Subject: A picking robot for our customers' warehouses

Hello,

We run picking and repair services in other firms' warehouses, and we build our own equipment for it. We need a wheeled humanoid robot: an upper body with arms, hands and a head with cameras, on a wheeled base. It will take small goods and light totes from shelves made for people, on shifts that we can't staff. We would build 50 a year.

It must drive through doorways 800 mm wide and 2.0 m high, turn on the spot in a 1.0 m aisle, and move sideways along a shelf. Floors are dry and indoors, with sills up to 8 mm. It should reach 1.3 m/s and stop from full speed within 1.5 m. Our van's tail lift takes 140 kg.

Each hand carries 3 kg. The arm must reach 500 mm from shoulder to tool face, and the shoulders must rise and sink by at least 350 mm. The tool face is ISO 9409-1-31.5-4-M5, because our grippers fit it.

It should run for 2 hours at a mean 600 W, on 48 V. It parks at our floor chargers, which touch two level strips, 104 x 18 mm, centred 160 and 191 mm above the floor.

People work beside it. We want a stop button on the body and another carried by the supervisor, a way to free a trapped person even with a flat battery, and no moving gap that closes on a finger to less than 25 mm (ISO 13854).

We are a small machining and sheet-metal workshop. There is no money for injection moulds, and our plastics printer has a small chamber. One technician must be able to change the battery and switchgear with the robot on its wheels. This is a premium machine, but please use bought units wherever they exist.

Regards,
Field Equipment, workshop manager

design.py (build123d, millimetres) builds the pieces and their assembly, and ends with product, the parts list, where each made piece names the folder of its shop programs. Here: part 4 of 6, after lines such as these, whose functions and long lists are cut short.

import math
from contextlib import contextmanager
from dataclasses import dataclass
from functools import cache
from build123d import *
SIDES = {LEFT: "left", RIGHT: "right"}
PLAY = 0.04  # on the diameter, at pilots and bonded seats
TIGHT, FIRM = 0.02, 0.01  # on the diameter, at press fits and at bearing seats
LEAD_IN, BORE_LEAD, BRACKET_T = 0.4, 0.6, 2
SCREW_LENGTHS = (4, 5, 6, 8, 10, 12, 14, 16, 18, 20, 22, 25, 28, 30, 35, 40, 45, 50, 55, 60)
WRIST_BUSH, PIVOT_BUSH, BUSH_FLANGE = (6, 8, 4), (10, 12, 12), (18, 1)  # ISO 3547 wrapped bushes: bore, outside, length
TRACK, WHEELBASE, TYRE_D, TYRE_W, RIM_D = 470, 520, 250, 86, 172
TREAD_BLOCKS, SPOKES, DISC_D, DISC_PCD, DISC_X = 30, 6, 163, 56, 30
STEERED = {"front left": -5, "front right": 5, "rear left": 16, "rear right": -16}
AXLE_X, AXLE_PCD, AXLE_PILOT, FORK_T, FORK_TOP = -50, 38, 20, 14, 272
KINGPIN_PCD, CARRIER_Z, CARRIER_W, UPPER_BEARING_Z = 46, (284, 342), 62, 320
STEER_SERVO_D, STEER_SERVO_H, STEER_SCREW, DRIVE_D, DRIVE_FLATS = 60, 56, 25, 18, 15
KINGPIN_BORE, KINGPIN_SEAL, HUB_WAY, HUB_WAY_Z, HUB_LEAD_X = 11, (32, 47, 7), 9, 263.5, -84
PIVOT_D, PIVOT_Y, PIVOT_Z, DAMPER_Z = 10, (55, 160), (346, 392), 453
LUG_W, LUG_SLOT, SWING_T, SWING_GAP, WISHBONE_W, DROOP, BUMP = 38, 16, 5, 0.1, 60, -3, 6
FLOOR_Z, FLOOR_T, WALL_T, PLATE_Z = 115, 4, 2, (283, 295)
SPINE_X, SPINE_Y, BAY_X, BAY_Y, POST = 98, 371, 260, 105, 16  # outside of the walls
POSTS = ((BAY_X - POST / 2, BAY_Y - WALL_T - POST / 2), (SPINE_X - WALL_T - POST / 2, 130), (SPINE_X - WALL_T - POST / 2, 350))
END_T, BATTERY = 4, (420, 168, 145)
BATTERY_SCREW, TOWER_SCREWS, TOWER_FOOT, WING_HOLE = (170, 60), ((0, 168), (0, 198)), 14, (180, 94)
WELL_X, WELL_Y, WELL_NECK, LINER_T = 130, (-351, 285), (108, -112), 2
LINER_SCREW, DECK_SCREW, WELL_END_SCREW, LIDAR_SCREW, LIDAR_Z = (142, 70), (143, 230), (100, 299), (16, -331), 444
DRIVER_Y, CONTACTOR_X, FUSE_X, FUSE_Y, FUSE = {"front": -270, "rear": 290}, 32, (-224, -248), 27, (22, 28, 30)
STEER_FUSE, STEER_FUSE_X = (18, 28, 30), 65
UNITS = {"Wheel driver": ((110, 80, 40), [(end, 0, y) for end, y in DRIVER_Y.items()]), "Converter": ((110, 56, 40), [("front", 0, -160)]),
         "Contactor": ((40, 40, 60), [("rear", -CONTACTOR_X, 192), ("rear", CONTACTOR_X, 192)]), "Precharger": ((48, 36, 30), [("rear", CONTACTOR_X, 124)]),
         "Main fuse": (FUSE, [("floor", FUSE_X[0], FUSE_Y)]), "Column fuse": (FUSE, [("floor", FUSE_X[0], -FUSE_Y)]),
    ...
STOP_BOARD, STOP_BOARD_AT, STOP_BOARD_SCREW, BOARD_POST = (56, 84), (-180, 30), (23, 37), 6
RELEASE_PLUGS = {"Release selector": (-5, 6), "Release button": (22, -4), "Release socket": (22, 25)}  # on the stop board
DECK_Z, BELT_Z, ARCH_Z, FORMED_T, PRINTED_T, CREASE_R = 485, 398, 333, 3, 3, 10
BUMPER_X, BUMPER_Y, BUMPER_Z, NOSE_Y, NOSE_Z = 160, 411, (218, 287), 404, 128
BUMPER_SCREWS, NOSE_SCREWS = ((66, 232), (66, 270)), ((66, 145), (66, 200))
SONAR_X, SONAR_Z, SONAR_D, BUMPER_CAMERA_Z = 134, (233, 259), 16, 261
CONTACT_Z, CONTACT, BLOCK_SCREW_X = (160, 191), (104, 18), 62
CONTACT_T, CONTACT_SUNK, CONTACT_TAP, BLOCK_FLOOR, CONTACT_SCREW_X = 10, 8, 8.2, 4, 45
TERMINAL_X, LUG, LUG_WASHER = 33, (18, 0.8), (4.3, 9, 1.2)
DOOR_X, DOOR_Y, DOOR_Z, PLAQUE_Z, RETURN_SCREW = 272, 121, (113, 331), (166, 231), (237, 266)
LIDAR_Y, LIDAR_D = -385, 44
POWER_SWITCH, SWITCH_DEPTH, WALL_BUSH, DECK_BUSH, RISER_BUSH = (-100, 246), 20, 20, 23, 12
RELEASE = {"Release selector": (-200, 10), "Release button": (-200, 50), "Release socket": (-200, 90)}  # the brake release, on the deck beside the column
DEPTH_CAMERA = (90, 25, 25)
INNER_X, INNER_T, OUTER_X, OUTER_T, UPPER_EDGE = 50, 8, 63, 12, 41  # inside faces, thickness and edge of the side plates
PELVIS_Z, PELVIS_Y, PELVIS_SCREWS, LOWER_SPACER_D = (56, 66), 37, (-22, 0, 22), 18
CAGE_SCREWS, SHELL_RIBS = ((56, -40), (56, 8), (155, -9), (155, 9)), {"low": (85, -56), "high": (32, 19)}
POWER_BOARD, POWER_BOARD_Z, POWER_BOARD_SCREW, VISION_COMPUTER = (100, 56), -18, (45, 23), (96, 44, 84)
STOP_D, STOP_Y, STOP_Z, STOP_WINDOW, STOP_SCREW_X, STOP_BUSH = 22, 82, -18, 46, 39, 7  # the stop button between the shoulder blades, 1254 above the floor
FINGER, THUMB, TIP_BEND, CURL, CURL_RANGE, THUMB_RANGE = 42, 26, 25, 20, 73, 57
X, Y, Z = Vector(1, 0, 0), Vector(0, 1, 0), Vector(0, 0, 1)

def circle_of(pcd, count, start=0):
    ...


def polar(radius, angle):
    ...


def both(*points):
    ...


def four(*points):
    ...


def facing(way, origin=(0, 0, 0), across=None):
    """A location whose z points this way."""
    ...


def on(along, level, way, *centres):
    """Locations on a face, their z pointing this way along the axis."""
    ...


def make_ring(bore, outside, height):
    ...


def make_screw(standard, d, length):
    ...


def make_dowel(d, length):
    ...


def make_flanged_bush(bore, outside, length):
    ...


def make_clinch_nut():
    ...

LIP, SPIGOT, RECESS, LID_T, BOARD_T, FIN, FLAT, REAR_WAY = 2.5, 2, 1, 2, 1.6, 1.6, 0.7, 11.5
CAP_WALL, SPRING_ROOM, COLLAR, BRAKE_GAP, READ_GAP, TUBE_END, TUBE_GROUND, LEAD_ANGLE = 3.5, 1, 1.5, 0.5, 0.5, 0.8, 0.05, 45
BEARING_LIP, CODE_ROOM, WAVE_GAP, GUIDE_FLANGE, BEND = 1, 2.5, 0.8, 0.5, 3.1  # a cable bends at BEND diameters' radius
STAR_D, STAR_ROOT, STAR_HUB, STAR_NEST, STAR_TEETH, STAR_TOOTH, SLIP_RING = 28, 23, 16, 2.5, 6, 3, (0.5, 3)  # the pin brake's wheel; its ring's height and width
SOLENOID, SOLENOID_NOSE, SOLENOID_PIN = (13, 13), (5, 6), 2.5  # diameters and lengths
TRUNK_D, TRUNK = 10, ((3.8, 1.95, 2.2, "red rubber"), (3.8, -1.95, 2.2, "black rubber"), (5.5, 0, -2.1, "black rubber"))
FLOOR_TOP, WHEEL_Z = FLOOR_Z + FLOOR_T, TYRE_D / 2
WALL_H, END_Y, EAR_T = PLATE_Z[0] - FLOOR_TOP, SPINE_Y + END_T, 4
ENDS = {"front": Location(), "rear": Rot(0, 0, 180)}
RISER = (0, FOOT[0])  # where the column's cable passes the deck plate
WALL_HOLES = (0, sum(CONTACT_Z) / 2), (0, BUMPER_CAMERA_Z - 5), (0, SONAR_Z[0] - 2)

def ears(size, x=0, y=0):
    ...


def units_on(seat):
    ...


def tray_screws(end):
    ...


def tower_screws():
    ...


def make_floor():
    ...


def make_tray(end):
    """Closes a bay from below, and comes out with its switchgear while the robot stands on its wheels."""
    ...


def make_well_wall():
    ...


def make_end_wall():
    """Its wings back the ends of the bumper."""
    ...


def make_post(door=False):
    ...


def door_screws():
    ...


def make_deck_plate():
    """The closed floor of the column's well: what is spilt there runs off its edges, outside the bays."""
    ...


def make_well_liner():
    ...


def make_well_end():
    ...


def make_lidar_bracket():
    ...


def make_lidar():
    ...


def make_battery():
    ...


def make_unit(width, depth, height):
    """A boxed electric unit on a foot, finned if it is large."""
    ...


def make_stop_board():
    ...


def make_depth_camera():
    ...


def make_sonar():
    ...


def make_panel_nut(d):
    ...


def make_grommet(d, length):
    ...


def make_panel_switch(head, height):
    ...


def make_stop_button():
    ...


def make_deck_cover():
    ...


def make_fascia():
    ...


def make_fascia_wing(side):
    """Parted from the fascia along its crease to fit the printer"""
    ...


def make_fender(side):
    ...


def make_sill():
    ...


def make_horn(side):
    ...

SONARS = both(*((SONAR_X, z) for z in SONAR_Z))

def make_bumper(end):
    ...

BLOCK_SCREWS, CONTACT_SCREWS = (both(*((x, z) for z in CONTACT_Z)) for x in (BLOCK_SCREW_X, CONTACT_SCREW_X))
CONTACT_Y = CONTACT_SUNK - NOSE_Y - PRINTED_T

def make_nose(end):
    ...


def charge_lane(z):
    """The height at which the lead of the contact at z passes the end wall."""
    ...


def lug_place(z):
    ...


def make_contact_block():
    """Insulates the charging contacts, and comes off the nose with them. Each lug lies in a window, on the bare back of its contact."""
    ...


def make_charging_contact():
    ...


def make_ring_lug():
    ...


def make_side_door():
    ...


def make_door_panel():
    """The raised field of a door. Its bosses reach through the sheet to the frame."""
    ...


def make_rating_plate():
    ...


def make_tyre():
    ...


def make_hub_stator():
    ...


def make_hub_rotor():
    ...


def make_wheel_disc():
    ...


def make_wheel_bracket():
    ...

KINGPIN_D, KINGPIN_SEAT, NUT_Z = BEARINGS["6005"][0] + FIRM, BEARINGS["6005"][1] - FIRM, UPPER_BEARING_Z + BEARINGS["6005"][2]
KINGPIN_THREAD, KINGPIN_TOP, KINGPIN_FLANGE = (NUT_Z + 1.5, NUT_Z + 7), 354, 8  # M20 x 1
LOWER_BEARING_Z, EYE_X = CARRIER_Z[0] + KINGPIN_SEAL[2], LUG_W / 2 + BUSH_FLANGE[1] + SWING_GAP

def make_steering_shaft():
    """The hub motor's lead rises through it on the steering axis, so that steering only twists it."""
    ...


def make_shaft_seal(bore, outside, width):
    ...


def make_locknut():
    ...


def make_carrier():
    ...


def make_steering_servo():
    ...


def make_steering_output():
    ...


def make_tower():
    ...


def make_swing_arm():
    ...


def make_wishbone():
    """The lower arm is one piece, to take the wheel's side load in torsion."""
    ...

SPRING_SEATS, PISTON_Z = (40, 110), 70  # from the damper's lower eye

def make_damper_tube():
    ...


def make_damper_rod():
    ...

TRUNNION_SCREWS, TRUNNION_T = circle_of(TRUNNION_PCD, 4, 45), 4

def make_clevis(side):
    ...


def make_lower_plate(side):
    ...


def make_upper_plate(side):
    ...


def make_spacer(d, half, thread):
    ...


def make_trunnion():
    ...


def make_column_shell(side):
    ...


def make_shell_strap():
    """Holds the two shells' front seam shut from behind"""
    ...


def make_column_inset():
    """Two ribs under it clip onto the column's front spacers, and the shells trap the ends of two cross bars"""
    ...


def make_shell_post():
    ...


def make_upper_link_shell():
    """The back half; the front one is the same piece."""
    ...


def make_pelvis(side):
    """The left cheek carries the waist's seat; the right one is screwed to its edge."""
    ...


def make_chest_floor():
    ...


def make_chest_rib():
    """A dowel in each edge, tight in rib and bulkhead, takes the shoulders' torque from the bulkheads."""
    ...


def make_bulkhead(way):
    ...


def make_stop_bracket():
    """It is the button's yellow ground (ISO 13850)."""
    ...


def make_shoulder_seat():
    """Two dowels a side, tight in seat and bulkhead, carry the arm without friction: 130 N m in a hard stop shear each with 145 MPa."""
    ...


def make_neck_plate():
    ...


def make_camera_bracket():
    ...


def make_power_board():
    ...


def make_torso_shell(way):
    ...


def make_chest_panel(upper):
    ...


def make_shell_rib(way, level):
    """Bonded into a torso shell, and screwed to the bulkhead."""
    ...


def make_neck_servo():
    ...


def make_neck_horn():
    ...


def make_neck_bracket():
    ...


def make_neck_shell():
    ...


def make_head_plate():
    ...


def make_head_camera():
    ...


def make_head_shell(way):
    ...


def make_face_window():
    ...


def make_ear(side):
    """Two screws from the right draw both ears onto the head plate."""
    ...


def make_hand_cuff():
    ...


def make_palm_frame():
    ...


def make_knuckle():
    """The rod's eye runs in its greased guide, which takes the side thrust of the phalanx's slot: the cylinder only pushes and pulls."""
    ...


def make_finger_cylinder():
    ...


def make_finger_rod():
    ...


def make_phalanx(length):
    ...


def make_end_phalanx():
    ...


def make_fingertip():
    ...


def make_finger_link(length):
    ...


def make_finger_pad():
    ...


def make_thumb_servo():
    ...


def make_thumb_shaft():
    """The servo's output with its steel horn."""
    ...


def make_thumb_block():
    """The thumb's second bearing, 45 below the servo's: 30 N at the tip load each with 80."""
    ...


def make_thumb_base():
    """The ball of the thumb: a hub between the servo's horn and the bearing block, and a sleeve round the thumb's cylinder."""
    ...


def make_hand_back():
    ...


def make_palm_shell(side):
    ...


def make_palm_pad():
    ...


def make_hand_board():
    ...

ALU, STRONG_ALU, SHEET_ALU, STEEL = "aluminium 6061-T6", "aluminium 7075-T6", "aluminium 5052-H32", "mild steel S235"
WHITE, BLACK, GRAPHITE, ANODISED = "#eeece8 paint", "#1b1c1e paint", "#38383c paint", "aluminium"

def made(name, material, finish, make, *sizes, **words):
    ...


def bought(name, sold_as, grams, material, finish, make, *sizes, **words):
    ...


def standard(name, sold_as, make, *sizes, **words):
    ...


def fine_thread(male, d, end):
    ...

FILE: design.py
def list_hand_parts():
    made("Hand cuff", ALU, ANODISED, make_hand_cuff)
    made("Palm frame", ALU, ANODISED, make_palm_frame)
    made("Knuckle", STRONG_ALU, ANODISED, make_knuckle)
    made("Finger phalanx", "PA12", WHITE, make_phalanx, FINGER)
    made("Thumb phalanx", "PA12", WHITE, make_phalanx, THUMB)
    made("End phalanx", "PA12", WHITE, make_end_phalanx)
    made("Finger link", "stainless steel 304", "stainless steel", make_finger_link, FINGER)
    made("Thumb link", "stainless steel 304", "stainless steel", make_finger_link, THUMB)
    made("Fingertip", "rubber NBR", "black rubber", make_fingertip)
    made("Finger pad", "rubber NBR", "black rubber", make_finger_pad)
    made("Palm pad", "rubber NBR", "black rubber", make_palm_pad)
    made("Thumb base", "PA12", BLACK, make_thumb_base)
    made("Thumb block", ALU, BLACK, make_thumb_block)
    made("Hand back", "PA12", WHITE, make_hand_back)
    made("Hand board", "FR4", "green plastic", make_hand_board)
    for side, word in SIDES.items():
        made(f"Palm shell {word}", "PA12", WHITE, make_palm_shell, side)
    unit = "micro linear servo actuator, stroke 12, 100 N, self-locking, 8 V"
    bought("Finger cylinder", unit, 19, "aluminium", "black plastic", make_finger_cylinder)
    bought("Finger rod", unit, 2, "steel", "steel", make_finger_rod)
    unit = "micro servo 0.9 N m, 8 V, with steel horn"
    bought("Thumb servo", unit, 20, "aluminium", "black plastic", make_thumb_servo)
    bought("Thumb shaft", unit, 2, "steel", "steel", make_thumb_shaft)

def list_base_parts():
    for name, make, *sizes in (("Floor", make_floor), ("Well wall", make_well_wall), ("End wall", make_end_wall), ("Post", make_post), ("Door post", make_post, True),
                               ("Swing arm", make_swing_arm)):
        made(name, STEEL, BLACK, make, *sizes)
    for name, make in (("Deck plate", make_deck_plate), ("Tower", make_tower), ("Carrier", make_carrier), ("Wheel bracket", make_wheel_bracket), ("Wishbone", make_wishbone)):
        made(name, ALU, BLACK, make)
    made("Steering shaft", "steel C45", "blackened steel", make_steering_shaft)
    made("Well liner", SHEET_ALU, WHITE, make_well_liner)
    made("Well end", SHEET_ALU, WHITE, make_well_end)
    made("Lidar bracket", SHEET_ALU, ANODISED, make_lidar_bracket)
    made("Deck cover", "ABS", WHITE, make_deck_cover)
    made("Fascia", "PA12", WHITE, make_fascia)
    made("Side door", SHEET_ALU, WHITE, make_side_door)
    made("Door panel", "PA12", WHITE, make_door_panel)
    made("Wheel disc", "PA12", BLACK, make_wheel_disc)
    made("Sill", "PA12", WHITE, make_sill)
    made("Nose", "PA12", BLACK, make_nose, "front")
    made("Tail", "PA12", BLACK, make_nose, "rear")
    made("Contact block", "PA12", BLACK, make_contact_block)
    made("Charging contact", "brass C260", "nickel", make_charging_contact)
    made("Rating plate", SHEET_ALU, BLACK, make_rating_plate)
    made("Stop board", "FR4", "green plastic", make_stop_board)
    for side, word in SIDES.items():
        made(f"Fascia wing {word}", "PA12", WHITE, make_fascia_wing, side)
        made(f"Fender {word}", "PA12", WHITE, make_fender, side)
        made(f"Corner guard {word}", "PA12", BLACK, make_horn, side)
    for end in ENDS:
        made(f"Bumper {end}", SHEET_ALU, BLACK, make_bumper, end)
        made(f"Tray {end}", ALU, BLACK, make_tray, end)
    bought("Tyre", "solid rubber tyre 250 x 86", 1500, "rubber", "black rubber", make_tyre)
    unit = "hub servo motor 48 V 300 W, 8 N m, with encoder and parking brake of 4 N m"
    bought("Hub stator", unit, 1700, "steel", "blackened steel", make_hub_stator)
    bought("Hub rotor", unit, 1200, "aluminium", BLACK, make_hub_rotor)
    unit = "hollow-shaft steering servo 48 V 100 W with 50:1 planetary gearbox, drive and absolute encoder"
    bought("Steering servo", unit, 560, "aluminium", BLACK, make_steering_servo)
    bought("Steering output", unit, 60, "steel", "steel", make_steering_output)
    # The spring's 350 N are 250 N at the wheel, a corner's sprung load: the robot rides 5 above its rebound stops and 11 under its bump stops
    unit = "coil-over damper 150, 50 N/mm, spring 77 free and 70 fitted"
    bought("Damper tube", unit, 80, "aluminium", BLACK, make_damper_tube)
    bought("Damper rod", unit, 60, "steel", "steel", make_damper_rod)
    bought("Damper spring", unit, 110, "spring steel", "blackened steel", make_ring, 20, 30, SPRING_SEATS[1] - SPRING_SEATS[0])
    bought("Locknut", "bearing locknut KM4, M20 x 1", 19, "steel", "steel", make_locknut, threads=fine_thread(False, 20, 6))
    bought("Battery", "LiFePO4 battery 48 V 30 Ah with protection (BMS), thermistor, remote switch input and switched charge port", 13000, "steel", "#2a3340 paint", make_battery)
    for name, sold_as, grams in (("Wheel driver", "two-channel servo driver 48 V 2 x 20 A with brake outputs, braking resistor and switchable 120 ohm terminator", 420),
                                 ("Converter", "DC converter 48 V to 24 V 300 W", 350), ("Steering fuse", "fuse 5 A 58 V in a holder with terminal strip", 30),
                                 ("Contactor", "DC contactor 48 V 100 A with mirror contact, coil 24 V", 190), ("Main fuse", "fuse 80 A 58 V in its holder", 60),
                                 ("Column fuse", "fuse 50 A 58 V in a holder with terminal strip", 70), ("Branch fuse", "fuse 20 A 58 V in its holder", 50),
                                 ("Precharger", "precharge unit 48 V with relay, 10 ohm 50 W resistor and coil output", 110),
                                 ("Safety relay", "two-channel safety relay 24 V with monitored reset, feedback loop and delayed outputs", 250),
                                 ("Stop receiver", "radio emergency stop receiver 24 V, two channels, with its handset", 90),
                                 ("Motion computer", "fanless computer 24 V 25 W with four CAN FD ports, each ended with 120 ohm", 550), ("Inertial unit", "inertial sensor 5 V", 30)):
        bought(name, sold_as, grams, "aluminium", GRAPHITE, make_unit, *UNITS[name][0])
    bought("Lidar", "dome lidar 360 degrees, 24 V 6.5 W", 200, "aluminium", "#39424c plastic", make_lidar)
    bought("Depth camera", "depth camera 90 x 25 x 25, USB 5 V", 72, "aluminium", "black plastic", make_depth_camera)
    bought("Sonar", "ultrasonic sensor M16 x 1, 24 V", 8, "ABS", "#45484c plastic", make_sonar, threads=fine_thread(True, SONAR_D, -15))
    bought("Stop button", "emergency stop button, 22 hole, two break contacts", 45, "PA6", "#c0281e plastic", make_stop_button, threads=fine_thread(True, STOP_D, -27))
    for name, sold_as, *head in (("Power switch", "latching push-button switch M16 x 1", 12, 3), ("Release button", "momentary push-button switch M16 x 1, 24 V 3 A", 12, 3),
                                 ("Release selector", "rotary switch M16 x 1 with knob, off and six ways, 24 V 2 A", 15, 14),
                                 ("Release socket", "keyed two-pole panel socket M16 x 1 with break contact and cap, 24 V 5 A", 15, 6)):
        bought(name, sold_as, 12, "stainless steel", "stainless steel", make_panel_switch, *head, threads=fine_thread(True, SONAR_D, 1 - SWITCH_DEPTH))
    for d in (SONAR_D, STOP_D):
        bought(f"Panel nut M{d}", f"panel nut M{d} x 1", d / 18, "PA6", "black plastic", make_panel_nut, d, threads=fine_thread(False, d, 5))
    bought("Bumper spacer", "spacer 4.3 x 10 x 34", 5, "aluminium", "aluminium", make_ring, 4.3, 10, BUMPER_Y - 2 - END_Y)
    bought("Board spacer 6", "nylon spacer 3.2 x 6 x 6", 0.2, "PA6", "white plastic", make_ring, 3.2, 6, BOARD_POST)
    bought("Door spacer", "nylon spacer 4.3 x 10 x 14", 1, "PA6", "white plastic", make_ring, 4.3, 10, DOOR_Y - BRACKET_T - BAY_Y)
    bought("Kingpin seal", "radial shaft seal DIN 3760 AS 32 x 47 x 7", 12, "rubber NBR", "black rubber", make_shaft_seal, *KINGPIN_SEAL)
    bought("Ring lug", "crimp ring terminal M4, 2.5 mm2", 1, "copper", "zinc steel", make_ring_lug)
    bought("Lug washer", "conical spring washer DIN 6796 4, 1.3 free and 1.2 fitted", 0.4, "spring steel", "zinc steel", make_ring, *LUG_WASHER)
    standard("Clinch nut", "CLINCH M4", make_clinch_nut)


def list_body_parts():
    for side, word in SIDES.items():
        made(f"Clevis {word}", ALU, ANODISED, make_clevis, side)
        made(f"Lower plate {word}", STRONG_ALU, GRAPHITE, make_lower_plate, side)
        made(f"Upper plate {word}", STRONG_ALU, ANODISED, make_upper_plate, side)
        made(f"Pelvis {word}", ALU, BLACK, make_pelvis, side)
        made(f"Column shell {word}", "ABS", WHITE, make_column_shell, side)
        made(f"Ear {word}", "PA12", "#232226 paint", make_ear, side)
    for way, word in ((-1, "front"), (1, "back")):
        made(f"Bulkhead {word}", ALU, ANODISED, make_bulkhead, way)
        made(f"Torso shell {word}", "ABS", WHITE, make_torso_shell, way)
        made(f"Head shell {word}", "PA12", WHITE, make_head_shell, way)
        for level in SHELL_RIBS:
            made(f"Shell rib {word} {level}", "PA12", "white plastic", make_shell_rib, way, level)
    made("Lower spacer", ALU, ANODISED, make_spacer, LOWER_SPACER_D, OUTER_X, 6)
    made("Upper spacer", ALU, ANODISED, make_spacer, 15, INNER_X, 5)
    made("Trunnion", "stainless steel 303", "stainless steel", make_trunnion)
    made("Shell post", "PA12", "white plastic", make_shell_post)
    made("Shell strap", "PA12", "white plastic", make_shell_strap)
    made("Stop bracket", SHEET_ALU, "#f2c200 paint", make_stop_bracket)
    made("Column inset", "PA12", "#2c2b2a paint", make_column_inset)
    made("Upper link shell", "PA12", BLACK, make_upper_link_shell)
    made("Chest panel upper", "PA12", BLACK, make_chest_panel, True)
    made("Chest panel lower", "PA12", BLACK, make_chest_panel, False)
    made("Neck shell", "PA12", WHITE, make_neck_shell)
    made("Face window", "resin", "#2c2b31 paint", make_face_window)
    made("Camera bracket", SHEET_ALU, ANODISED, make_camera_bracket)
    made("Power board", "FR4", "green plastic", make_power_board)
    for name, make in (("Chest floor", make_chest_floor), ("Chest rib", make_chest_rib), ("Shoulder seat", make_shoulder_seat), ("Neck plate", make_neck_plate),
                       ("Neck bracket", make_neck_bracket), ("Head plate", make_head_plate)):
        made(name, ALU, ANODISED, make)
    unit = "geared servo 48 V 30 W, 3 N m, with absolute encoder, CAN FD and switchable 120 ohm terminator"
    bought("Neck servo", unit, 125, "aluminium", BLACK, make_neck_servo)
    bought("Neck horn", unit, 15, "aluminium", "aluminium", make_neck_horn)
    bought("Vision computer", "vision computer 24 V 60 W with fan and loudspeaker", 650, "aluminium", GRAPHITE, make_unit, *VISION_COMPUTER)
    bought("Head camera", "stereo depth camera module 74 x 15 with projector and colour camera, USB 5 V", 35, "aluminium", "#55585e plastic", make_head_camera)


# ---------------------------------------------------------------- Fitting: each copy gets its place, body, join and step at once

places, bodies, steps = {}, {"base": []}, [[]]
joins, joints, loops, couples, stops, springs, drives, tools, cables, wheels = ([] for _ in range(10))


def spot(at, *point):
    return list((at * Pos(*point or (0, 0, 0))).position)


def heading(at, way):
    return list((at * Pos(way)).position - at.position)


def put(names, at, way, travel):
    """The way is a direction, or a list of moves from the place outward."""
    steps[-1].append({"put": names, **({"path": [heading(at, move) for move in way]} if isinstance(way, list) else {"from": heading(at, way), "travel": travel})})


def fit(name, body, at, way=None, travel=60, **joined):
    """Places a copy. It comes from this way, in its own axes; glue=, press= or weld= name what it is joined to.
    Glue is retaining compound between metals, and two-part adhesive on plastics and rubber."""
    places.setdefault(name, []).append(at)
    copy = f"{name}-{len(places[name])}"
    bodies.setdefault(body, []).append(copy)
    for how, others in joined.items():
        joins.extend([copy, other, how] for other in ([others] if isinstance(others, str) else others))
    if way is not None:
        put([copy], at, way, travel)
    return copy


@contextmanager
def aside(group, at, way, travel=0):
    """What is fitted inside this block is built on the bench, and then goes in as one."""
    steps.append([])
    yield
    done = steps.pop()
    steps[0].append({"group": group, "steps": done})
    put(["@" + group], at, way, travel)


def screws(body, at, heads, d, grip, kind="ISO4762", length=0, sunk=0):
    """Screws in metal, and the steering's locknuts, are set with medium thread locker."""
    length = length or next(n for n in SCREW_LENGTHS if n >= grip + 1.25 * d)
    word = {"ISO4762": "Cap", "ISO7380": "Button", "ISO10642": "Countersunk", "TAPPING": "Tapping"}[kind]
    size = f"{'M' * (kind != 'TAPPING')}{d}x{length}"
    name = standard(f"{word} screw {size}", f"{kind} {size}", make_screw, kind, d, length, finish="zinc steel" if kind == "ISO7380" and d < 4 else "blackened steel")
    put([fit(name, body, at * head) for head in heads], at * heads[0], Z, length + sunk + 2)


def dowel(body, at, d, length, into, join="press"):
    return fit(standard(f"Dowel {d}x{length}", f"ISO2338 {d}x{length}", make_dowel, d, length), body, at, Z, length + 2, **{join: into})


def bearing(name, at, way, inner_body, outer_body, seat=(), travel=40):
    """Its outer ring is pressed into the seat; without one it slides."""
    inner, outer = fit(f"Bearing {name} inner", inner_body, at), fit(f"Bearing {name} outer", outer_body, at, press=seat)
    put([inner, outer], at, way, travel)
    return inner


def bush(sizes, body, at, seat, kind="Plain"):
    bore, outside, length = sizes
    bought(f"{kind} bush {bore}", f"PTFE-lined {kind.lower()} bearing bush {bore} x {outside} x {length}", bore * length / 40, "steel", "bronze",
           make_ring if kind == "Plain" else make_flanged_bush, bore + PLAY, outside + FIRM + PLAY, length)
    fit(f"{kind} bush {bore}", body, at, Z, length + 5, press=seat)


def grommet(d, length, body, at, wall):
    bought(f"Grommet {d}", f"rubber grommet for a hole of {d}", 0.3 + length / 15, "rubber", "black rubber", make_grommet, d, length)
    fit(f"Grommet {d}", body, at, Z, length + 3, press=wall)


def line_hole(d, length, body, at, wall):
    name = f"Sleeve grommet {d:g}x{length:g}"
    bought(name, f"rubber sleeve grommet, bore {d - 1:g}, cut to {length:g}", d * length / 400, "rubber", "black rubber", make_ring, d - 1, d + 0.2, length)
    fit(name, body, at, Z, length + 2, press=wall)


def hinge(name, parent, child, at, axis, limits=None, posed=0, kind="hinge"):
    joints.append({"name": name, "type": kind, "on": parent, "moves": child, "at": spot(at), "axis": heading(at, axis)})
    if limits:
        joints[-1]["range"] = [round(limit - posed, 3) for limit in limits]


def drive(name, fixed, moving, rated, peak, speed, brake=True):
    drives.append({"joint": name, "by": [fixed, moving], "rated": rated, "peak": peak, "speed": speed, "brake": brake})


def corners_of(runs):
    return [(body, (at * Pos(*p)).position) for body, at, *points in runs for p in points]


def cable(d, *runs, finish="black rubber"):
    """A cable through the corners of runs (body, location, corner, ...), bent at three diameters' radius where the corners leave room."""
    corners = corners_of(runs)
    legs = [b[1] - a[1] for a, b in zip(corners, corners[1:])]
    wants = [0, *(BEND * d * math.tan(math.radians(a.get_angle(b)) / 2) for a, b in zip(legs, legs[1:])), 0]
    share = [min(1, leg.length / (a + b + 1e-6)) for leg, a, b in zip(legs, wants, wants[1:])]
    points = [(*corners[0], legs[0])]
    for k, (body, corner) in enumerate(corners[1:-1], 1):
        reach = wants[k] * min(share[k - 1:k + 1])
        points += [(body, corner - legs[k - 1].normalized() * reach, legs[k - 1]), (body, corner + legs[k].normalized() * reach, legs[k])]
    points.append((*corners[-1], legs[-1]))
    points = [p for p, after in zip(points, points[1:] + [None]) if not after or (after[1] - p[1]).length > 0.5]
    cables.append({"d": d, "finish": finish, "through": [[body, [round(v, 2) for v in p], [round(v, 4) for v in way.normalized()]] for body, p, way in points]})


def trunk(*runs, tails=((), (), ())):
    """The column's harness: its three strands lie loose, side by side, along the runs. Each may go on through further runs of its own."""
    corners = corners_of(runs)
    ways = [(b - a).normalized() for (_, a), (_, b) in zip(corners, corners[1:])]
    bends = list(zip(ways[:1] + ways, ways + ways[-1:]))
    normals = [a.cross(b).normalized() for a, b in bends[1:-1]] or [X]
    normals = [normals[0], *normals, normals[-1]]
    for k in range(1, len(normals)):
        normals[k] = normals[k] * math.copysign(1, normals[k].dot(normals[k - 1]))
    for (d, u, v, finish), tail in zip(TRUNK, tails):
        strand = [(body, Location(), p + n.cross(a + b) * (u / (1 + a.dot(b))) + n * v) for (body, p), (a, b), n in zip(corners, bends, normals)]
        cable(d, *strand, *tail, finish=finish)


def by_port(f, side):
    """The end of a cable that comes to a drive's socket through the end cap's wall."""
    return side * f.socket[1], 0, f.z_port


def by_axis(f, side):
    """The last corners of one that comes to it through the tube. Its bend passes the middle of the drive's grommet."""
    z, radius = f.z_end + f.cable / 2 + 0.3, BEND * f.strand
    back = radius - math.sqrt(radius ** 2 - (radius - f.z_board + z) ** 2)
    return (-side * back, 0, z), (side * f.socket[0], 0, z)


def by_rear(f, side):
    """And of one that comes through the plate behind the joint."""
    z = f.z_board - BOARD_T - GUIDE_FLANGE - f.cable / 2 - 0.1
    return (-side, 0, z), (side * f.socket[0], 0, z)


def fit_joint(name, f, case, at, output, turned, rating, way=-Z, through=None, ports=(), lid=False, spacer=0):
    """Builds one joint on the bench and puts it in. Its housing lies at `at` on the body `case`, its flange at `turned` on the body `output`.
    ports: the sides of the end cap, along its x, at which a cable leaves. lid: no plate lies behind it. spacer: what the output's dowel passes before the link.
    For service the code rings are drawn off with a puller, and then the end cap with brake and rear bearing."""
    rotor, part, (tube_d, _, bush_length) = f"{name} rotor", lambda word: f"{word} {f.size}", f.tube
    level, brake_top = lambda z: at * Pos(0, 0, z), f.z_brake - BRAKE_GAP
    with aside(f"{name} joint", at, way, 30):
        housing = fit(part("Joint housing"), case, at, Z)
        front = bearing(f.bearing, level(f.z_front), Z, rotor, case, housing, 20)
        fit(part("Bearing plate"), case, level(f.z_face), Z, 10)
        stator = fit(part("Stator"), case, at, -Z, glue=housing)
        with aside(rotor, at, -Z, 90):
            shaft = fit(part("Rotor shaft"), rotor, at, Z, press=front)
            magnets = fit(part("Rotor"), rotor, level(f.z_brake + STAR_NEST * f.pin_brake), -Z, glue=shaft)
            if f.pin_brake:
                ring = fit("Tolerance ring", rotor, level(f.z_brake + STAR_NEST - 0.2 - SLIP_RING[1]), -Z, 20, press=shaft)
                fit("Brake star", rotor, level(f.z_cap), -Z, 20, press=ring)
            fit(f"Tube seal {tube_d}", rotor, level(f.z_bush + bush_length + 0.2), -Z, 20, press=shaft)
            bush((tube_d, tube_d + 2, bush_length), rotor, at * facing(-Z, (0, 0, f.z_bush + bush_length)), shaft)
        with aside(f"{name} end cap", at, -Z, 40):  # pressed on by a sleeve that bears on the inner ring
            cap = fit(part("End cap"), case, at, Z)
            line_hole(f.lead_way, f.z_cap - f.z_board, case, at * Pos(*polar(f.lead_r, LEAD_ANGLE), f.z_board), cap)
            fit(f"Wave spring {f.seat}", case, level(f.z_rear - SPRING_ROOM), Z, 20)
            joins.append([bearing(f.bearing, level(f.z_rear), Z, rotor, case), shaft, "press"])
            if not f.pin_brake:
                put([fit(part("Brake"), case, level(f.z_cap)), fit(part("Brake disc"), rotor, level(f.z_cap))], at, Z, 20)
                screws(case, at, on("z", brake_top - 2, 1, *f.brake_screws), 2, brake_top - 2 - f.z_cap)
        with aside(f"{name} gear", at, Z, 120):  # the circular spline is bedded in flange sealant
            wave = fit(part("Wave generator"), rotor, level(f.z_wall + WAVE_GAP), glue=shaft)
            cup, flange = fit(part("Flexspline"), output, turned), fit(part("Output flange"), output, turned)
            put([fit(part("Circular spline"), case, at), fit(part("Crossed rollers"), case, at), wave, cup, flange], at, Z, 40)
            tube = fit(f"Cable tube {min(f.size, 25)}", output, turned * Pos(0, 0, f.z_board + TUBE_END), -Z, 60, glue=flange)
        fit(f"Motor code ring {f.shaft}", rotor, level(f.z_board), -Z, 30, press=shaft)
        fit(f"Output code ring {f.shaft}", output, turned * Pos(0, 0, f.z_board), -Z, 30, press=tube)
        board = fit(part("Servo drive"), case, at, -Z, 30)
        fit(f"Drive grommet {f.eye}", case, level(f.z_board), -Z, 20, press=board)
        screws(case, at, on("z", f.z_board - BOARD_T, -1, *f.board), 2, BOARD_T)
        for side in ports:
            line_hole(f.port, (f.d - f.stator) / 2 - 1, case, at * facing(X * side, (side * (f.stator / 2 + 1), 0, f.z_port)), cap)
        if f.pin_brake:
            fit("Brake solenoid", case, at * facing(X, (f.d / 2, 0, f.z_pin)), Z, 10)
        pin_length = 2 * math.ceil(1.5 * f.dowel)
        dowel(output, turned * Pos(*f.clock, -2 * f.dowel), f.dowel, pin_length + math.ceil(spacer), flange)
        for pin in on("z", f.z_end + 2 * f.dowel, -1, *f.pins * (not lid)):
            dowel(case, at * pin, f.dowel, pin_length, cap)
    hinge(rotor, case, rotor, at, Z)
    couples.append({"follows": rotor, "drive": through or name, "ratio": -f.ratio, "between": [wave, cup], "unit": True})
    drive(name, stator, magnets, *rating)
    lead = lambda d, r, z: cable(d, (case, at * Rot(0, 0, LEAD_ANGLE), (r, 0, z), (r, 0, f.z_port)))
    lead(f.phases, f.lead_r + f.coil / 2, f.z_brake)
    if f.pin_brake:  # the solenoid's lead goes in at the port, beside the harness
        x, z = f.d / 2 + 4, f.z_port + (f.cable + f.coil) / 2
        cable(f.coil, (case, at, (x, 0, f.z_pin - SOLENOID[0] / 2), (x, 0, z), (f.socket[1], 0, z)))
    else:
        lead(f.coil, f.lead_r - f.phases / 2, f.z_cap + 2)


def front_screws(f, body, at, plate=True):
    seat = f.z_ring + plate * (f.plate - f.screw)
    screws(body, at, on("z", seat, 1, *f.front), f.screw, seat - f.z_face)


def rear_screws(f, body, at, t=0):
    """Through the plate that closes the joint, or else through a lid."""
    if not t:
        fit(f"Joint lid {f.size}", body, at * Pos(0, 0, f.z_end - LID_T), -Z, 10)
    seat = f.z_end - (t or LID_T)
    screws(body, at, on("z", seat, -1, *f.rear), f.screw, f.z_cap - SPIGOT - seat)


def output_screws(f, body, at, t, sink=0):
    screws(body, at, on("z", t - RECESS - sink, 1, *f.out), f.out_screw, t - RECESS - sink, sunk=sink)


def fit_units(seat, z):
    for name, size, x, y in units_on(seat):
        fit(name, "base", Pos(x, y, z), Z, 30)
        screws("base", Pos(x, y, z), on("z", EAR_T, 1, *ears(size)), 4, EAR_T, length=(seat != "deck") * (EAR_T + FLOOR_T))


def fit_board(name, body, at, holes):
    put([fit("Board spacer 6", body, at * Pos(*hole)) for hole in holes], at, Z, 10)
    fit(name, body, at * Pos(0, 0, BOARD_POST), Z, 20)
    screws(body, at, on("z", BOARD_POST + BOARD_T, 1, *holes), 3, BOARD_POST + BOARD_T)


def fit_through_bumper(name, d, end, spots):
    put([fit(name, "base", end * at) for at in on("y", -BUMPER_Y, -1, *spots)], end, -Y, 40)
    put([fit(f"Panel nut M{d}", "base", end * at) for at in on("y", BRACKET_T - BUMPER_Y, 1, *spots)], end, Y, 40)


def fit_contacts():
    """Each lug has a screw and a conical washer of its own: no plastic lies in that clamp, and no screw carries current."""
    here = Location()
    with aside("contact block", here, -Y, 30):
        fit("Contact block", "base", here, -Y)
        put([fit("Charging contact", "base", at) for at in on("y", CONTACT_Y, -1, *[(0, z) for z in CONTACT_Z])], here, -Y, 10)
        put([fit("Ring lug", "base", lug_place(z)) for z in CONTACT_Z], here, Y, 10)
        put([fit("Lug washer", "base", lug_place(z) * Pos(0, 0, LUG[1])) for z in CONTACT_Z], here, Y, 10)
        screws("base", here, [lug_place(z) * Pos(0, 0, LUG[1] + LUG_WASHER[2]) for z in CONTACT_Z], 4, LUG[1] + LUG_WASHER[2])
        screws("base", here, on("y", CONTACT_Y + BLOCK_FLOOR, 1, *CONTACT_SCREWS), 4, BLOCK_FLOOR)
    screws("base", here, on("y", -NOSE_Y - PRINTED_T, -1, *BLOCK_SCREWS), 2.9, PRINTED_T, "TAPPING", 9.5)


def fit_frame():
    here, end_walls = Location(), []
    floor = fit("Floor", "base", Pos(0, 0, FLOOR_Z), Z)
    for x, y in four(*POSTS):
        fit("Door post" if abs(x) > SPINE_X else "Post", "base", Pos(x, y, FLOOR_TOP), Z, weld=floor)  # MIG fillets
    for end in ENDS.values():
        walls = [fit("Well wall", "base", end * Pos(0, 0, FLOOR_TOP + WALL_H / 2) * flip, up, 180, weld=floor) for flip, up in ((Rot(180, 0, 0), -Z), (Rot(0, 0, 180), Z))]
        end_walls.append(fit("End wall", "base", end * facing(-Y, (0, -SPINE_Y, 0)), Z, weld=[floor, *walls]))
    for (word, end), wall in zip(ENDS.items(), end_walls):
        for at in on("y", -SPINE_Y, 1, *WALL_HOLES):
            grommet(WALL_BUSH, END_T, "base", end * at, wall)
        fit("Nose" if word == "front" else "Tail", "base", end, -Y)
        screws("base", end, on("y", -SPINE_Y, 1, *both(*NOSE_SCREWS)), 3.5, END_T, "TAPPING", 13)
        if word == "front":
            fit_contacts()
            fit("Depth camera", "base", facing(-Y, (0, -END_Y, BUMPER_CAMERA_Z)), Z)
            screws("base", end, on("y", -SPINE_Y, 1, *both((DEPTH_CAMERA[0] / 4, BUMPER_CAMERA_Z))), 3, END_T)
        put([fit("Bumper spacer", "base", end * at) for at in on("y", -END_Y, -1, *both(*BUMPER_SCREWS))], end, -Y, 40)
        with aside(f"{word} bumper", end, -Y, 60):
            fit(f"Bumper {word}", "base", end, -Y)
            fit_through_bumper("Sonar", SONAR_D, end, SONARS)
            if word == "rear":
                fit_through_bumper("Power switch", SONAR_D, end, [POWER_SWITCH])
        screws("base", end, on("y", -BUMPER_Y, -1, *both(*BUMPER_SCREWS)), 4, BUMPER_Y - END_Y, "ISO7380", BUMPER_Y - SPINE_Y)
    fit_units("floor", FLOOR_TOP)
    for word in ENDS:
        with aside(f"{word} tray", here, -Z, 65):
            fit(f"Tray {word}", "base", Pos(0, 0, FLOOR_Z - FLOOR_T), Z)
            fit_units(word, FLOOR_Z)
        screws("base", here, on("z", FLOOR_Z - FLOOR_T, -1, *tray_screws(word)), 4, FLOOR_T, "ISO7380", 2 * FLOOR_T)
    with aside("deck plate", here, Z, 60):
        plate = fit("Deck plate", "base", Pos(0, 0, PLATE_Z[0]), Z)
        for at in on("z", PLATE_Z[1], 1, *four(WING_HOLE)):
            grommet(DECK_BUSH, PLATE_Z[1] - PLATE_Z[0], "base", at, plate)
        grommet(RISER_BUSH, PLATE_Z[1] - PLATE_Z[0], "base", Pos(*RISER, PLATE_Z[1]), plate)  # it grips its cable
    screws("base", here, on("z", PLATE_Z[1], 1, *four(*POSTS)), 6, PLATE_Z[1] - PLATE_Z[0], "ISO10642")
    towers = {name: fit("Tower", "base", corner_place(name), Z) for name in STEERED}
    screws("base", here, on("z", PLATE_Z[0], -1, *tower_screws()), 8, PLATE_Z[1] - PLATE_Z[0], length=25)
    fit("Battery", "base", Pos(0, 0, FLOOR_TOP), X, 500)
    screws("base", here, on("z", FLOOR_Z, -1, *four(BATTERY_SCREW)), 6, FLOOR_T)
    return towers


def corner_place(name):
    end, side = name.split()
    return Pos(TRACK / 2 * (1 if side == "left" else -1), WHEELBASE / 2 * (1 if end == "rear" else -1), 0) * ENDS[end]


def fit_corner(name, tower):
    at = corner_place(name)
    fork = Pos(at.position) * Rot(0, 0, STEERED[name] + 180 * name.endswith("right"))
    axle = fork * facing(X, (0, 0, WHEEL_Z))
    carrier, bracket, wheel, lower, upper, tube, rod = (f"{name} {part}" for part in ("carrier", "bracket", "wheel", "wishbone", "upper arms", "damper", "damper rod"))
    with aside(carrier, at, -Z, 30):
        with aside(f"{name} bearings", at, Z, 10):
            sleeve = fit("Carrier", carrier, at, Z)
            rings = [bearing("32005", at * Pos(0, 0, LOWER_BEARING_Z), -Z, bracket, carrier, sleeve), bearing("6005", at * Pos(0, 0, UPPER_BEARING_Z), Z, bracket, carrier, sleeve, 90)]
            fit("Kingpin seal", carrier, at * Pos(0, 0, CARRIER_Z[0]), -Z, 20, press=sleeve)
        with aside(bracket, at, -Z, 90):
            line_hole(HUB_WAY, FORK_T, bracket, fork * facing(-X, (AXLE_X, 0, HUB_WAY_Z)), fit("Wheel bracket", bracket, fork, Z))
            fit("Steering shaft", bracket, fork, Z, press=rings)
            screws(bracket, fork, on("z", FORK_TOP + KINGPIN_FLANGE - 4, 1, *circle_of(KINGPIN_PCD, 4, 45)), 6, 4, length=16)
        fit("Locknut", bracket, fork * Pos(0, 0, NUT_Z), Z, 80)
        servo, output = fit("Steering servo", carrier, at * Pos(0, 0, CARRIER_Z[1])), fit("Steering output", bracket, fork * Pos(0, 0, CARRIER_Z[1]))
        put([servo, output], at, Z, 80)
        screws(carrier, at, on("z", CARRIER_Z[1] + 6, 1, *four((STEER_SCREW, STEER_SCREW - 2))), 4, 6)
        stator, rotor = fit("Hub stator", bracket, axle), fit("Hub rotor", wheel, axle)
        put([stator, rotor], axle, Z, 100)
        screws(bracket, axle, on("z", AXLE_X - FORK_T + 6, -1, *circle_of(AXLE_PCD, 4, 45)), 6, FORK_T - 6)
        tyre = fit("Tyre", wheel, axle, Z, 100, glue=rotor)
        fit("Wheel disc", wheel, axle * Pos(0, 0, DISC_X), Z)
        screws(wheel, axle, on("z", DISC_X + 2, 1, *circle_of(DISC_PCD, SPOKES, 180 / SPOKES)), 4, 2, "ISO7380")
    pivot = lambda x, y, z: at * facing(X, (x, y, z))
    strut = at * facing(Vector(0, PIVOT_Y[1] - PIVOT_Y[0], DAMPER_Z - PIVOT_Z[0]).normalized(), (0, PIVOT_Y[0], PIVOT_Z[0]))
    for body, lug, y in zip((carrier, "base"), (sleeve, tower), PIVOT_Y):
        for way in (1, -1):
            for mouth in on("x", way * LUG_SLOT / 2, way, *[(y, z) for z in PIVOT_Z]):
                bush(PIVOT_BUSH, body, at * mouth, lug, "Flanged")
    wishbone = fit("Wishbone", lower, pivot(0, PIVOT_Y[0], PIVOT_Z[0]), Y, 140)
    damper = [fit("Damper tube", tube, strut), fit("Damper rod", rod, strut)]
    spring = fit("Damper spring", tube, strut * Pos(0, 0, SPRING_SEATS[0]))
    put([*damper, spring], at, Z, 140)
    width = LUG_W + 2 * BUSH_FLANGE[1]
    dowel("base", pivot(-width / 2, PIVOT_Y[1], DAMPER_Z), PIVOT_D, width, tower)
    arms = [fit("Swing arm", upper, pivot(x, PIVOT_Y[0], PIVOT_Z[1]), way, 10) for x, way in ((EYE_X, Z), (-EYE_X - SWING_T, -Z))]
    for body, eyes, z, length in zip((lower, upper), (wishbone, arms), PIVOT_Z, (WISHBONE_W, width + 2 * SWING_T)):
        for y in PIVOT_Y:
            dowel(body, pivot(-length / 2, y, z), PIVOT_D, length, eyes)
    hinge(f"{name} suspension", "base", lower, pivot(0, PIVOT_Y[1], PIVOT_Z[0]), -Z, (DROOP, BUMP))
    hinge(carrier, lower, carrier, pivot(0, PIVOT_Y[0], PIVOT_Z[0]), Z)
    hinge(upper, "base", upper, pivot(0, PIVOT_Y[1], PIVOT_Z[1]), Z)
    hinge(tube, "base", tube, pivot(0, PIVOT_Y[1], DAMPER_Z), Z)
    hinge(rod, tube, rod, strut * Pos(0, 0, PISTON_Z), Z, kind="slide")
    loops.extend({"between": pair, "at": spot(at, 0, PIVOT_Y[0], z), "axis": heading(at, X)} for pair, z in zip(([rod, lower], [upper, carrier]), PIVOT_Z))
    stops.extend({"joint": f"{name} suspension", "at": end, "between": damper} for end in (DROOP, BUMP))
    springs.append({"copy": spring, "from": [rod, spot(strut, 0, 0, SPRING_SEATS[0])], "to": [tube, spot(strut, 0, 0, SPRING_SEATS[1])]})
    hinge(f"{name} steering", carrier, bracket, fork * Pos(0, 0, CARRIER_Z[0]), Z, (-90, 90), STEERED[name])
    hinge(wheel, bracket, wheel, axle, Z if name.endswith("left") else -Z)
    drive(f"{name} steering", servo, output, 12, 25, 120, False)
    drive(wheel, stator, rotor, 8, 20, 690)
    wheels.append([wheel, tyre])
    x, y = (math.copysign(1, v) for v in spot(at)[:2])
    down = lambda du, top, *more: ("base", Location(), *((x * (WING_HOLE[0] + du), y * v, z) for v, z in ((150, top), (WING_HOLE[1], top), (WING_HOLE[1], 235 - 2 * du))), *more)
    driver, top = DRIVER_Y[name.split()[0]] - y * 20, FLOOR_Z + UNITS["Wheel driver"][0][2]
    fuse_x, fuse_top = x * STEER_FUSE_X, FLOOR_Z + STEER_FUSE[2]
    cable(6, (bracket, fork, (AXLE_X - 6, 0, WHEEL_Z), (HUB_LEAD_X, 0, WHEEL_Z), (HUB_LEAD_X, 0, HUB_WAY_Z), (2, 0, HUB_WAY_Z - 1.5)),
          (carrier, Pos(at.position), (0, 0, 420), (-x * 76, 0, 420)), down(-4, 400, (x * 68, y * WING_HOLE[1], 243), (x * 68, driver, 243), (x * 48, driver, 200), (x * 48, driver, top)))
    cable(5, (carrier, Pos(at.position), (-x * STEER_SERVO_D / 2, 0, 380), (-x * 52, 0, 380), (-x * 52, -y * 50, 380)),
          down(4, 362, (x * 56, y * WING_HOLE[1], 227), (x * 56, driver - y * 50, 227), (fuse_x, driver + y * 12, 175), (fuse_x, driver + y * 12, fuse_top)))
    cable(5, ("base", Location(), *((u, driver + y * 28, z) for u, z in ((x * 33, top), (x * 33, top + 18), (fuse_x, top + 18), (fuse_x, fuse_top)))))

def fit_base_covers():
    here = Location()
    for end in ENDS.values():
        with aside(f"liner {len(places.get('Well liner', [])) + 1}", end, Z, 200):
            liner = fit("Well liner", "base", end, Z)
            put([fit("Clinch nut", "base", end * at, press=liner) for at in on("z", DECK_Z - FORMED_T - LINER_T, -1, *four(DECK_SCREW)[:2])], end, -Z, 10)
        door = end * facing(X, (DOOR_X, 0, 0))
        with aside(f"door {len(places['Well liner'])}", end, X, 200):
            sheet = fit("Side door", "base", end, X)
            for way in (1, -1):
                fit("Door spacer", "base", end * on("y", way * BAY_Y, way, RETURN_SCREW)[0], -Z, 20, glue=sheet)
        fit("Door panel", "base", end, X, glue=sheet)
        for way in (1, -1):
            screws("base", end, on("y", way * DOOR_Y, way, RETURN_SCREW), 3.5, DOOR_Y - BAY_Y, "TAPPING", 22)
        fit("Rating plate", "base", door, Z)
        screws("base", door, on("z", 1, 1, *door_screws()), 4, DOOR_X + 1 - BAY_X, "ISO7380")
    screws("base", here, on("z", PLATE_Z[1] + LINER_T, 1, *four(LINER_SCREW)), 4, LINER_T)
    fit("Well end", "base", here, Z, 200)
    screws("base", here, on("z", PLATE_Z[1] + LINER_T, 1, *both(WELL_END_SCREW)), 4, LINER_T)
    fit_units("deck", PLATE_Z[1])
    fit_board("Stop board", "base", Pos(*STOP_BOARD_AT, PLATE_Z[1]), four(STOP_BOARD_SCREW))
    # For service the deck cover, with its band, slides up the upright column
    with aside("deck cover", here, [Z * 50, -Y * 17, Z * 750]):
        deck = fit("Deck cover", "base", here, Z)
        put([fit(name, "base", Pos(*at, DECK_Z)) for name, at in RELEASE.items()], here, Z, 30)
        put([fit(f"Panel nut M{SONAR_D}", "base", at) for at in on("z", DECK_Z - FORMED_T, -1, *RELEASE.values())], here, -Z, 30)
        sills, fenders = [fit("Sill", "base", end, -Z, 130, glue=deck) for end in ENDS.values()], []
        for end, way in zip(ENDS.values(), (1, -1)):
            fascia = fit("Fascia", "base", end, -Z, 130, glue=deck)
            for (side, word), sill in zip(SIDES.items(), sills[::way]):
                wing = fit(f"Fascia wing {word}", "base", end, -Z, 130, glue=[deck, fascia])
                fenders.append((end, side, fit(f"Fender {word}", "base", end, -Z, 130, glue=[deck, wing, sill])))
    screws("base", here, on("z", DECK_Z, 1, *four(DECK_SCREW)), 4, FORMED_T + LINER_T, "ISO7380", 8)
    for end, side, fender in fenders:
        fit(f"Corner guard {SIDES[side]}", "base", end, -Y, glue=fender)


def wire_base():
    run = lambda d, *points, finish="black rubber": cable(d, ("base", Location(), *points), finish=finish)
    red, (x, y), (near, far), end = "red rubber", WING_HOLE, FUSE_X, 12 - BATTERY[0] / 2
    slot, inner, outer, pole = (BATTERY[1] / 2 + BAY_Y - WALL_T) / 2, FUSE_Y - 8, FUSE_Y + 8, CONTACTOR_X  # the gaps beside the battery, and the terminals
    fuse, low, high, board = FLOOR_TOP + FUSE[2], FLOOR_Z + UNITS["Converter"][0][2], FLOOR_Z + UNITS["Contactor"][0][2], PLATE_Z[1] + BOARD_POST + BOARD_T
    run(7, (end, inner, 190), (near, inner, 190), (near, inner, fuse), finish=red)  # battery to main fuse
    run(7, (near, FUSE_Y + FUSE[1] / 2, 137), (near, slot, 137), (-66, slot, 137), (-pole, 130, 210), (-pole, 182, 210), (-pole, 182, high), finish=red)  # on to the first contactor
    run(7, (-pole, 202, high), (-pole, 202, 204), (pole, 202, 204), (pole, 202, high), finish=red)  # first to second
    run(7, (pole, 212, 140), (pole, 250, 140), finish=red)  # second contactor to the rear driver's bus terminals
    run(7, (end, 45, 186), (near, 45, 186), (near, slot, 186), (-8, slot, 186), (-8, 150, 225), (-8, 262, 225), (-8, 262, low))  # return to those terminals
    for d, u, finish in ((7, 10, "black rubber"), (7, 18, red), (4, 26, "black rubber"), (3, 33, "black rubber")):
        run(d, (u, 262, low), (u, 262, 273), (u, -250, 273), (u, -250, low), finish=finish)  # between the drivers: both poles of the drive rail, 24 V, and CAN
    run(8, (-22, -240, low), (-22, -240, 186), (-44, -180, 186), (-44, -slot, 186), (near, -slot, 186), (near, -outer, 186), (near, -outer, fuse))  # from there to the column's fuse
    for way in (1, -1):
        run(5, (end, way * inner, 212), (far, way * inner, 212), (far, way * inner, fuse), finish=red)  # battery to the fuses of converter and charging contact
    run(5, (far, outer, fuse), (far, outer, 273), (-15, outer, 273), (-15, -160, 273), (-15, -160, low), finish=red)  # fuse to converter
    run(5, (end, 5, 212), (near, 5, 212), (near, 5, 273), (-23, 5, 273), (-23, -160, 273), (-23, -160, low))  # and its return
    leads = ((-50, [(end, -5, 212), (near, -5, 212), (near, -5, 273)], "black rubber"), (-58, [(far, -outer, fuse), (far, -outer, 273)], red))
    for z, v, (u, start, finish) in zip(CONTACT_Z, (-322, -312), leads):  # charging contacts
        cable(5, ("base", Location(), *start, (u, start[0][1], 273), (u, v, 273), (u, v, charge_lane(z)), (0, v, charge_lane(z)), (0, CONTACT_Y + 3, charge_lane(z))),
              ("base", lug_place(z), (LUG[0], 0, 3)), finish=finish)
    run(4, (1, -175, low), (1, -175, 185), (1, -240, 185), (1, -240, low))  # 24 V to the front driver's terminals
    run(4, (-7, -145, low), (-7, -145, 200), (-7, -y + 7, 200), (-x + 3, -y + 7, 200), (-x + 3, -y + 7, 340), (-x, -4, 340), (-x, -4, board))  # and to the stop board
    run(3, (-x + 21, 40, board), (-x + 21, 40, 338), (-x + 6, y - 6, 338), (-x + 6, y - 6, 258), (x + 5, y - 6, 258), (x + 5, y - 6, 338),
        (x + 5, 60, 338))  # from there to the motion computer
    run(5, (-x - 21, 14, board), (-x - 21, 14, 345), (-x - 3, -y + 7, 345), (-x - 3, -y + 7, 215), (near - 8, -slot, 215), (near - 8, -FUSE_Y, 215), (near - 8, -FUSE_Y, fuse))  # to the column
    for name, at in RELEASE.items():  # they are unplugged before the deck cover is lifted off
        plug = [u + v for u, v in zip(STOP_BOARD_AT, RELEASE_PLUGS[name])]
        run(3, (*at, DECK_Z - SWITCH_DEPTH), (*at, 440), (*plug, 390), (*plug, board))
    run(5, (-x - 21, 48, board), (-x - 21, 48, 318), (-x - 18, 28, 340), (-216, 20, 350))  # and to the safety relay
    run(3, (-x - 20, -55, 325), (-x - 20, -55, 365), (-216, -25, 365))  # stop receiver
    coil = lambda u, z, *more: run(3, (-x + 4 * u, 64, board), (-x + 4 * u, 64, 325), (-x + u, y - 6, 325), (-x + u, y - 6, z), (-68 + 2 * u, y - 6, z), *more)
    coil(-2, 200, (-72, 150, 200), (-pole, 150, 160), (-pole, 172, 160))  # first contactor
    coil(2, 206, (pole, y - 6, 206), (pole, 124, 180), (pole, 124, FLOOR_Z + 30))  # precharger
    run(5, (pole, 142, 138), (pole, 172, 138))  # from there to the second contactor's coil and poles
    run(3, (x + 6, -60, 340), (x + 4, -y + 7, 340), (x + 4, -y + 7, 256), (-7, -y + 7, 256), (-7, -260, 256), (-7, -260, low))  # the base's CAN line, from the motion computer
    run(4, (x - 10, -60, 330), (x - 10, -y - 6, 330), (x - 3, -y - 6, 305), (x - 3, -y - 6, 264), (near + 8, -y - 6, 264), (near + 8, -FUSE_Y, 264), (near + 8, -FUSE_Y, fuse))  # its other three, to the column
    u, z, (_, hole) = -POWER_SWITCH[0], POWER_SWITCH[1], WALL_HOLES[1]
    run(3, (u, BUMPER_Y - 20, z), (u, 379, z), (30, 386, hole), (0, 386, hole), (0, 340, hole), (-74, 320, 273), (-74, 60, 273), (near, 60, 273), (near, 60, 212), (end, 60, 212))  # power switch
    run(3, (221, 0, 305), (x + 28, 0, 305))  # inertial unit
    run(3, (24, LIDAR_Y, 456), (142, LIDAR_Y + 20, 425), (142, -y, 390), (x - 16, -y + 10, 338), (x - 16, -60, 338))  # lidar
    run(3, (0, -END_Y, BUMPER_CAMERA_Z), (0, -340, BUMPER_CAMERA_Z), (74, -320, 272), (74, y - 6, 272), (x, y - 6, 272), (x, y - 6, 325), (x, 60, 325))  # bumper camera
    for word, half in ENDS.items():
        for u, z in SONARS:
            lane, drop = (math.copysign(2, u), SONAR_Z[0] - 4 + 4 * (z > SONAR_Z[0])), -349 + 4 * (z > SONAR_Z[0])
            cable(2, ("base", half, (u, 16 - BUMPER_Y, z), (u, -387, z), (0.5 * u, -387, lane[1] + 10), (lane[0], -387, lane[1]), (lane[0], drop, lane[1]), (10 * lane[0], drop, 372 - lane[1]),
                      (10 * lane[0], -abs(DRIVER_Y[word]) - 40, 372 - lane[1])))


def idle_bearing(at, inner, outer, plate):
    return bearing("6805", at * facing(-X, (-INNER_X - 1, 0, 0)), Z, outer, inner, plate)


def fit_trunnion(body, at, ring):
    seat = at * facing(-X, (-OUTER_X - OUTER_T, 0, 0))
    fit("Trunnion", body, seat, Z, 30, press=ring)
    screws(body, seat, on("z", TRUNNION_T, 1, *TRUNNION_SCREWS), 4, TRUNNION_T)
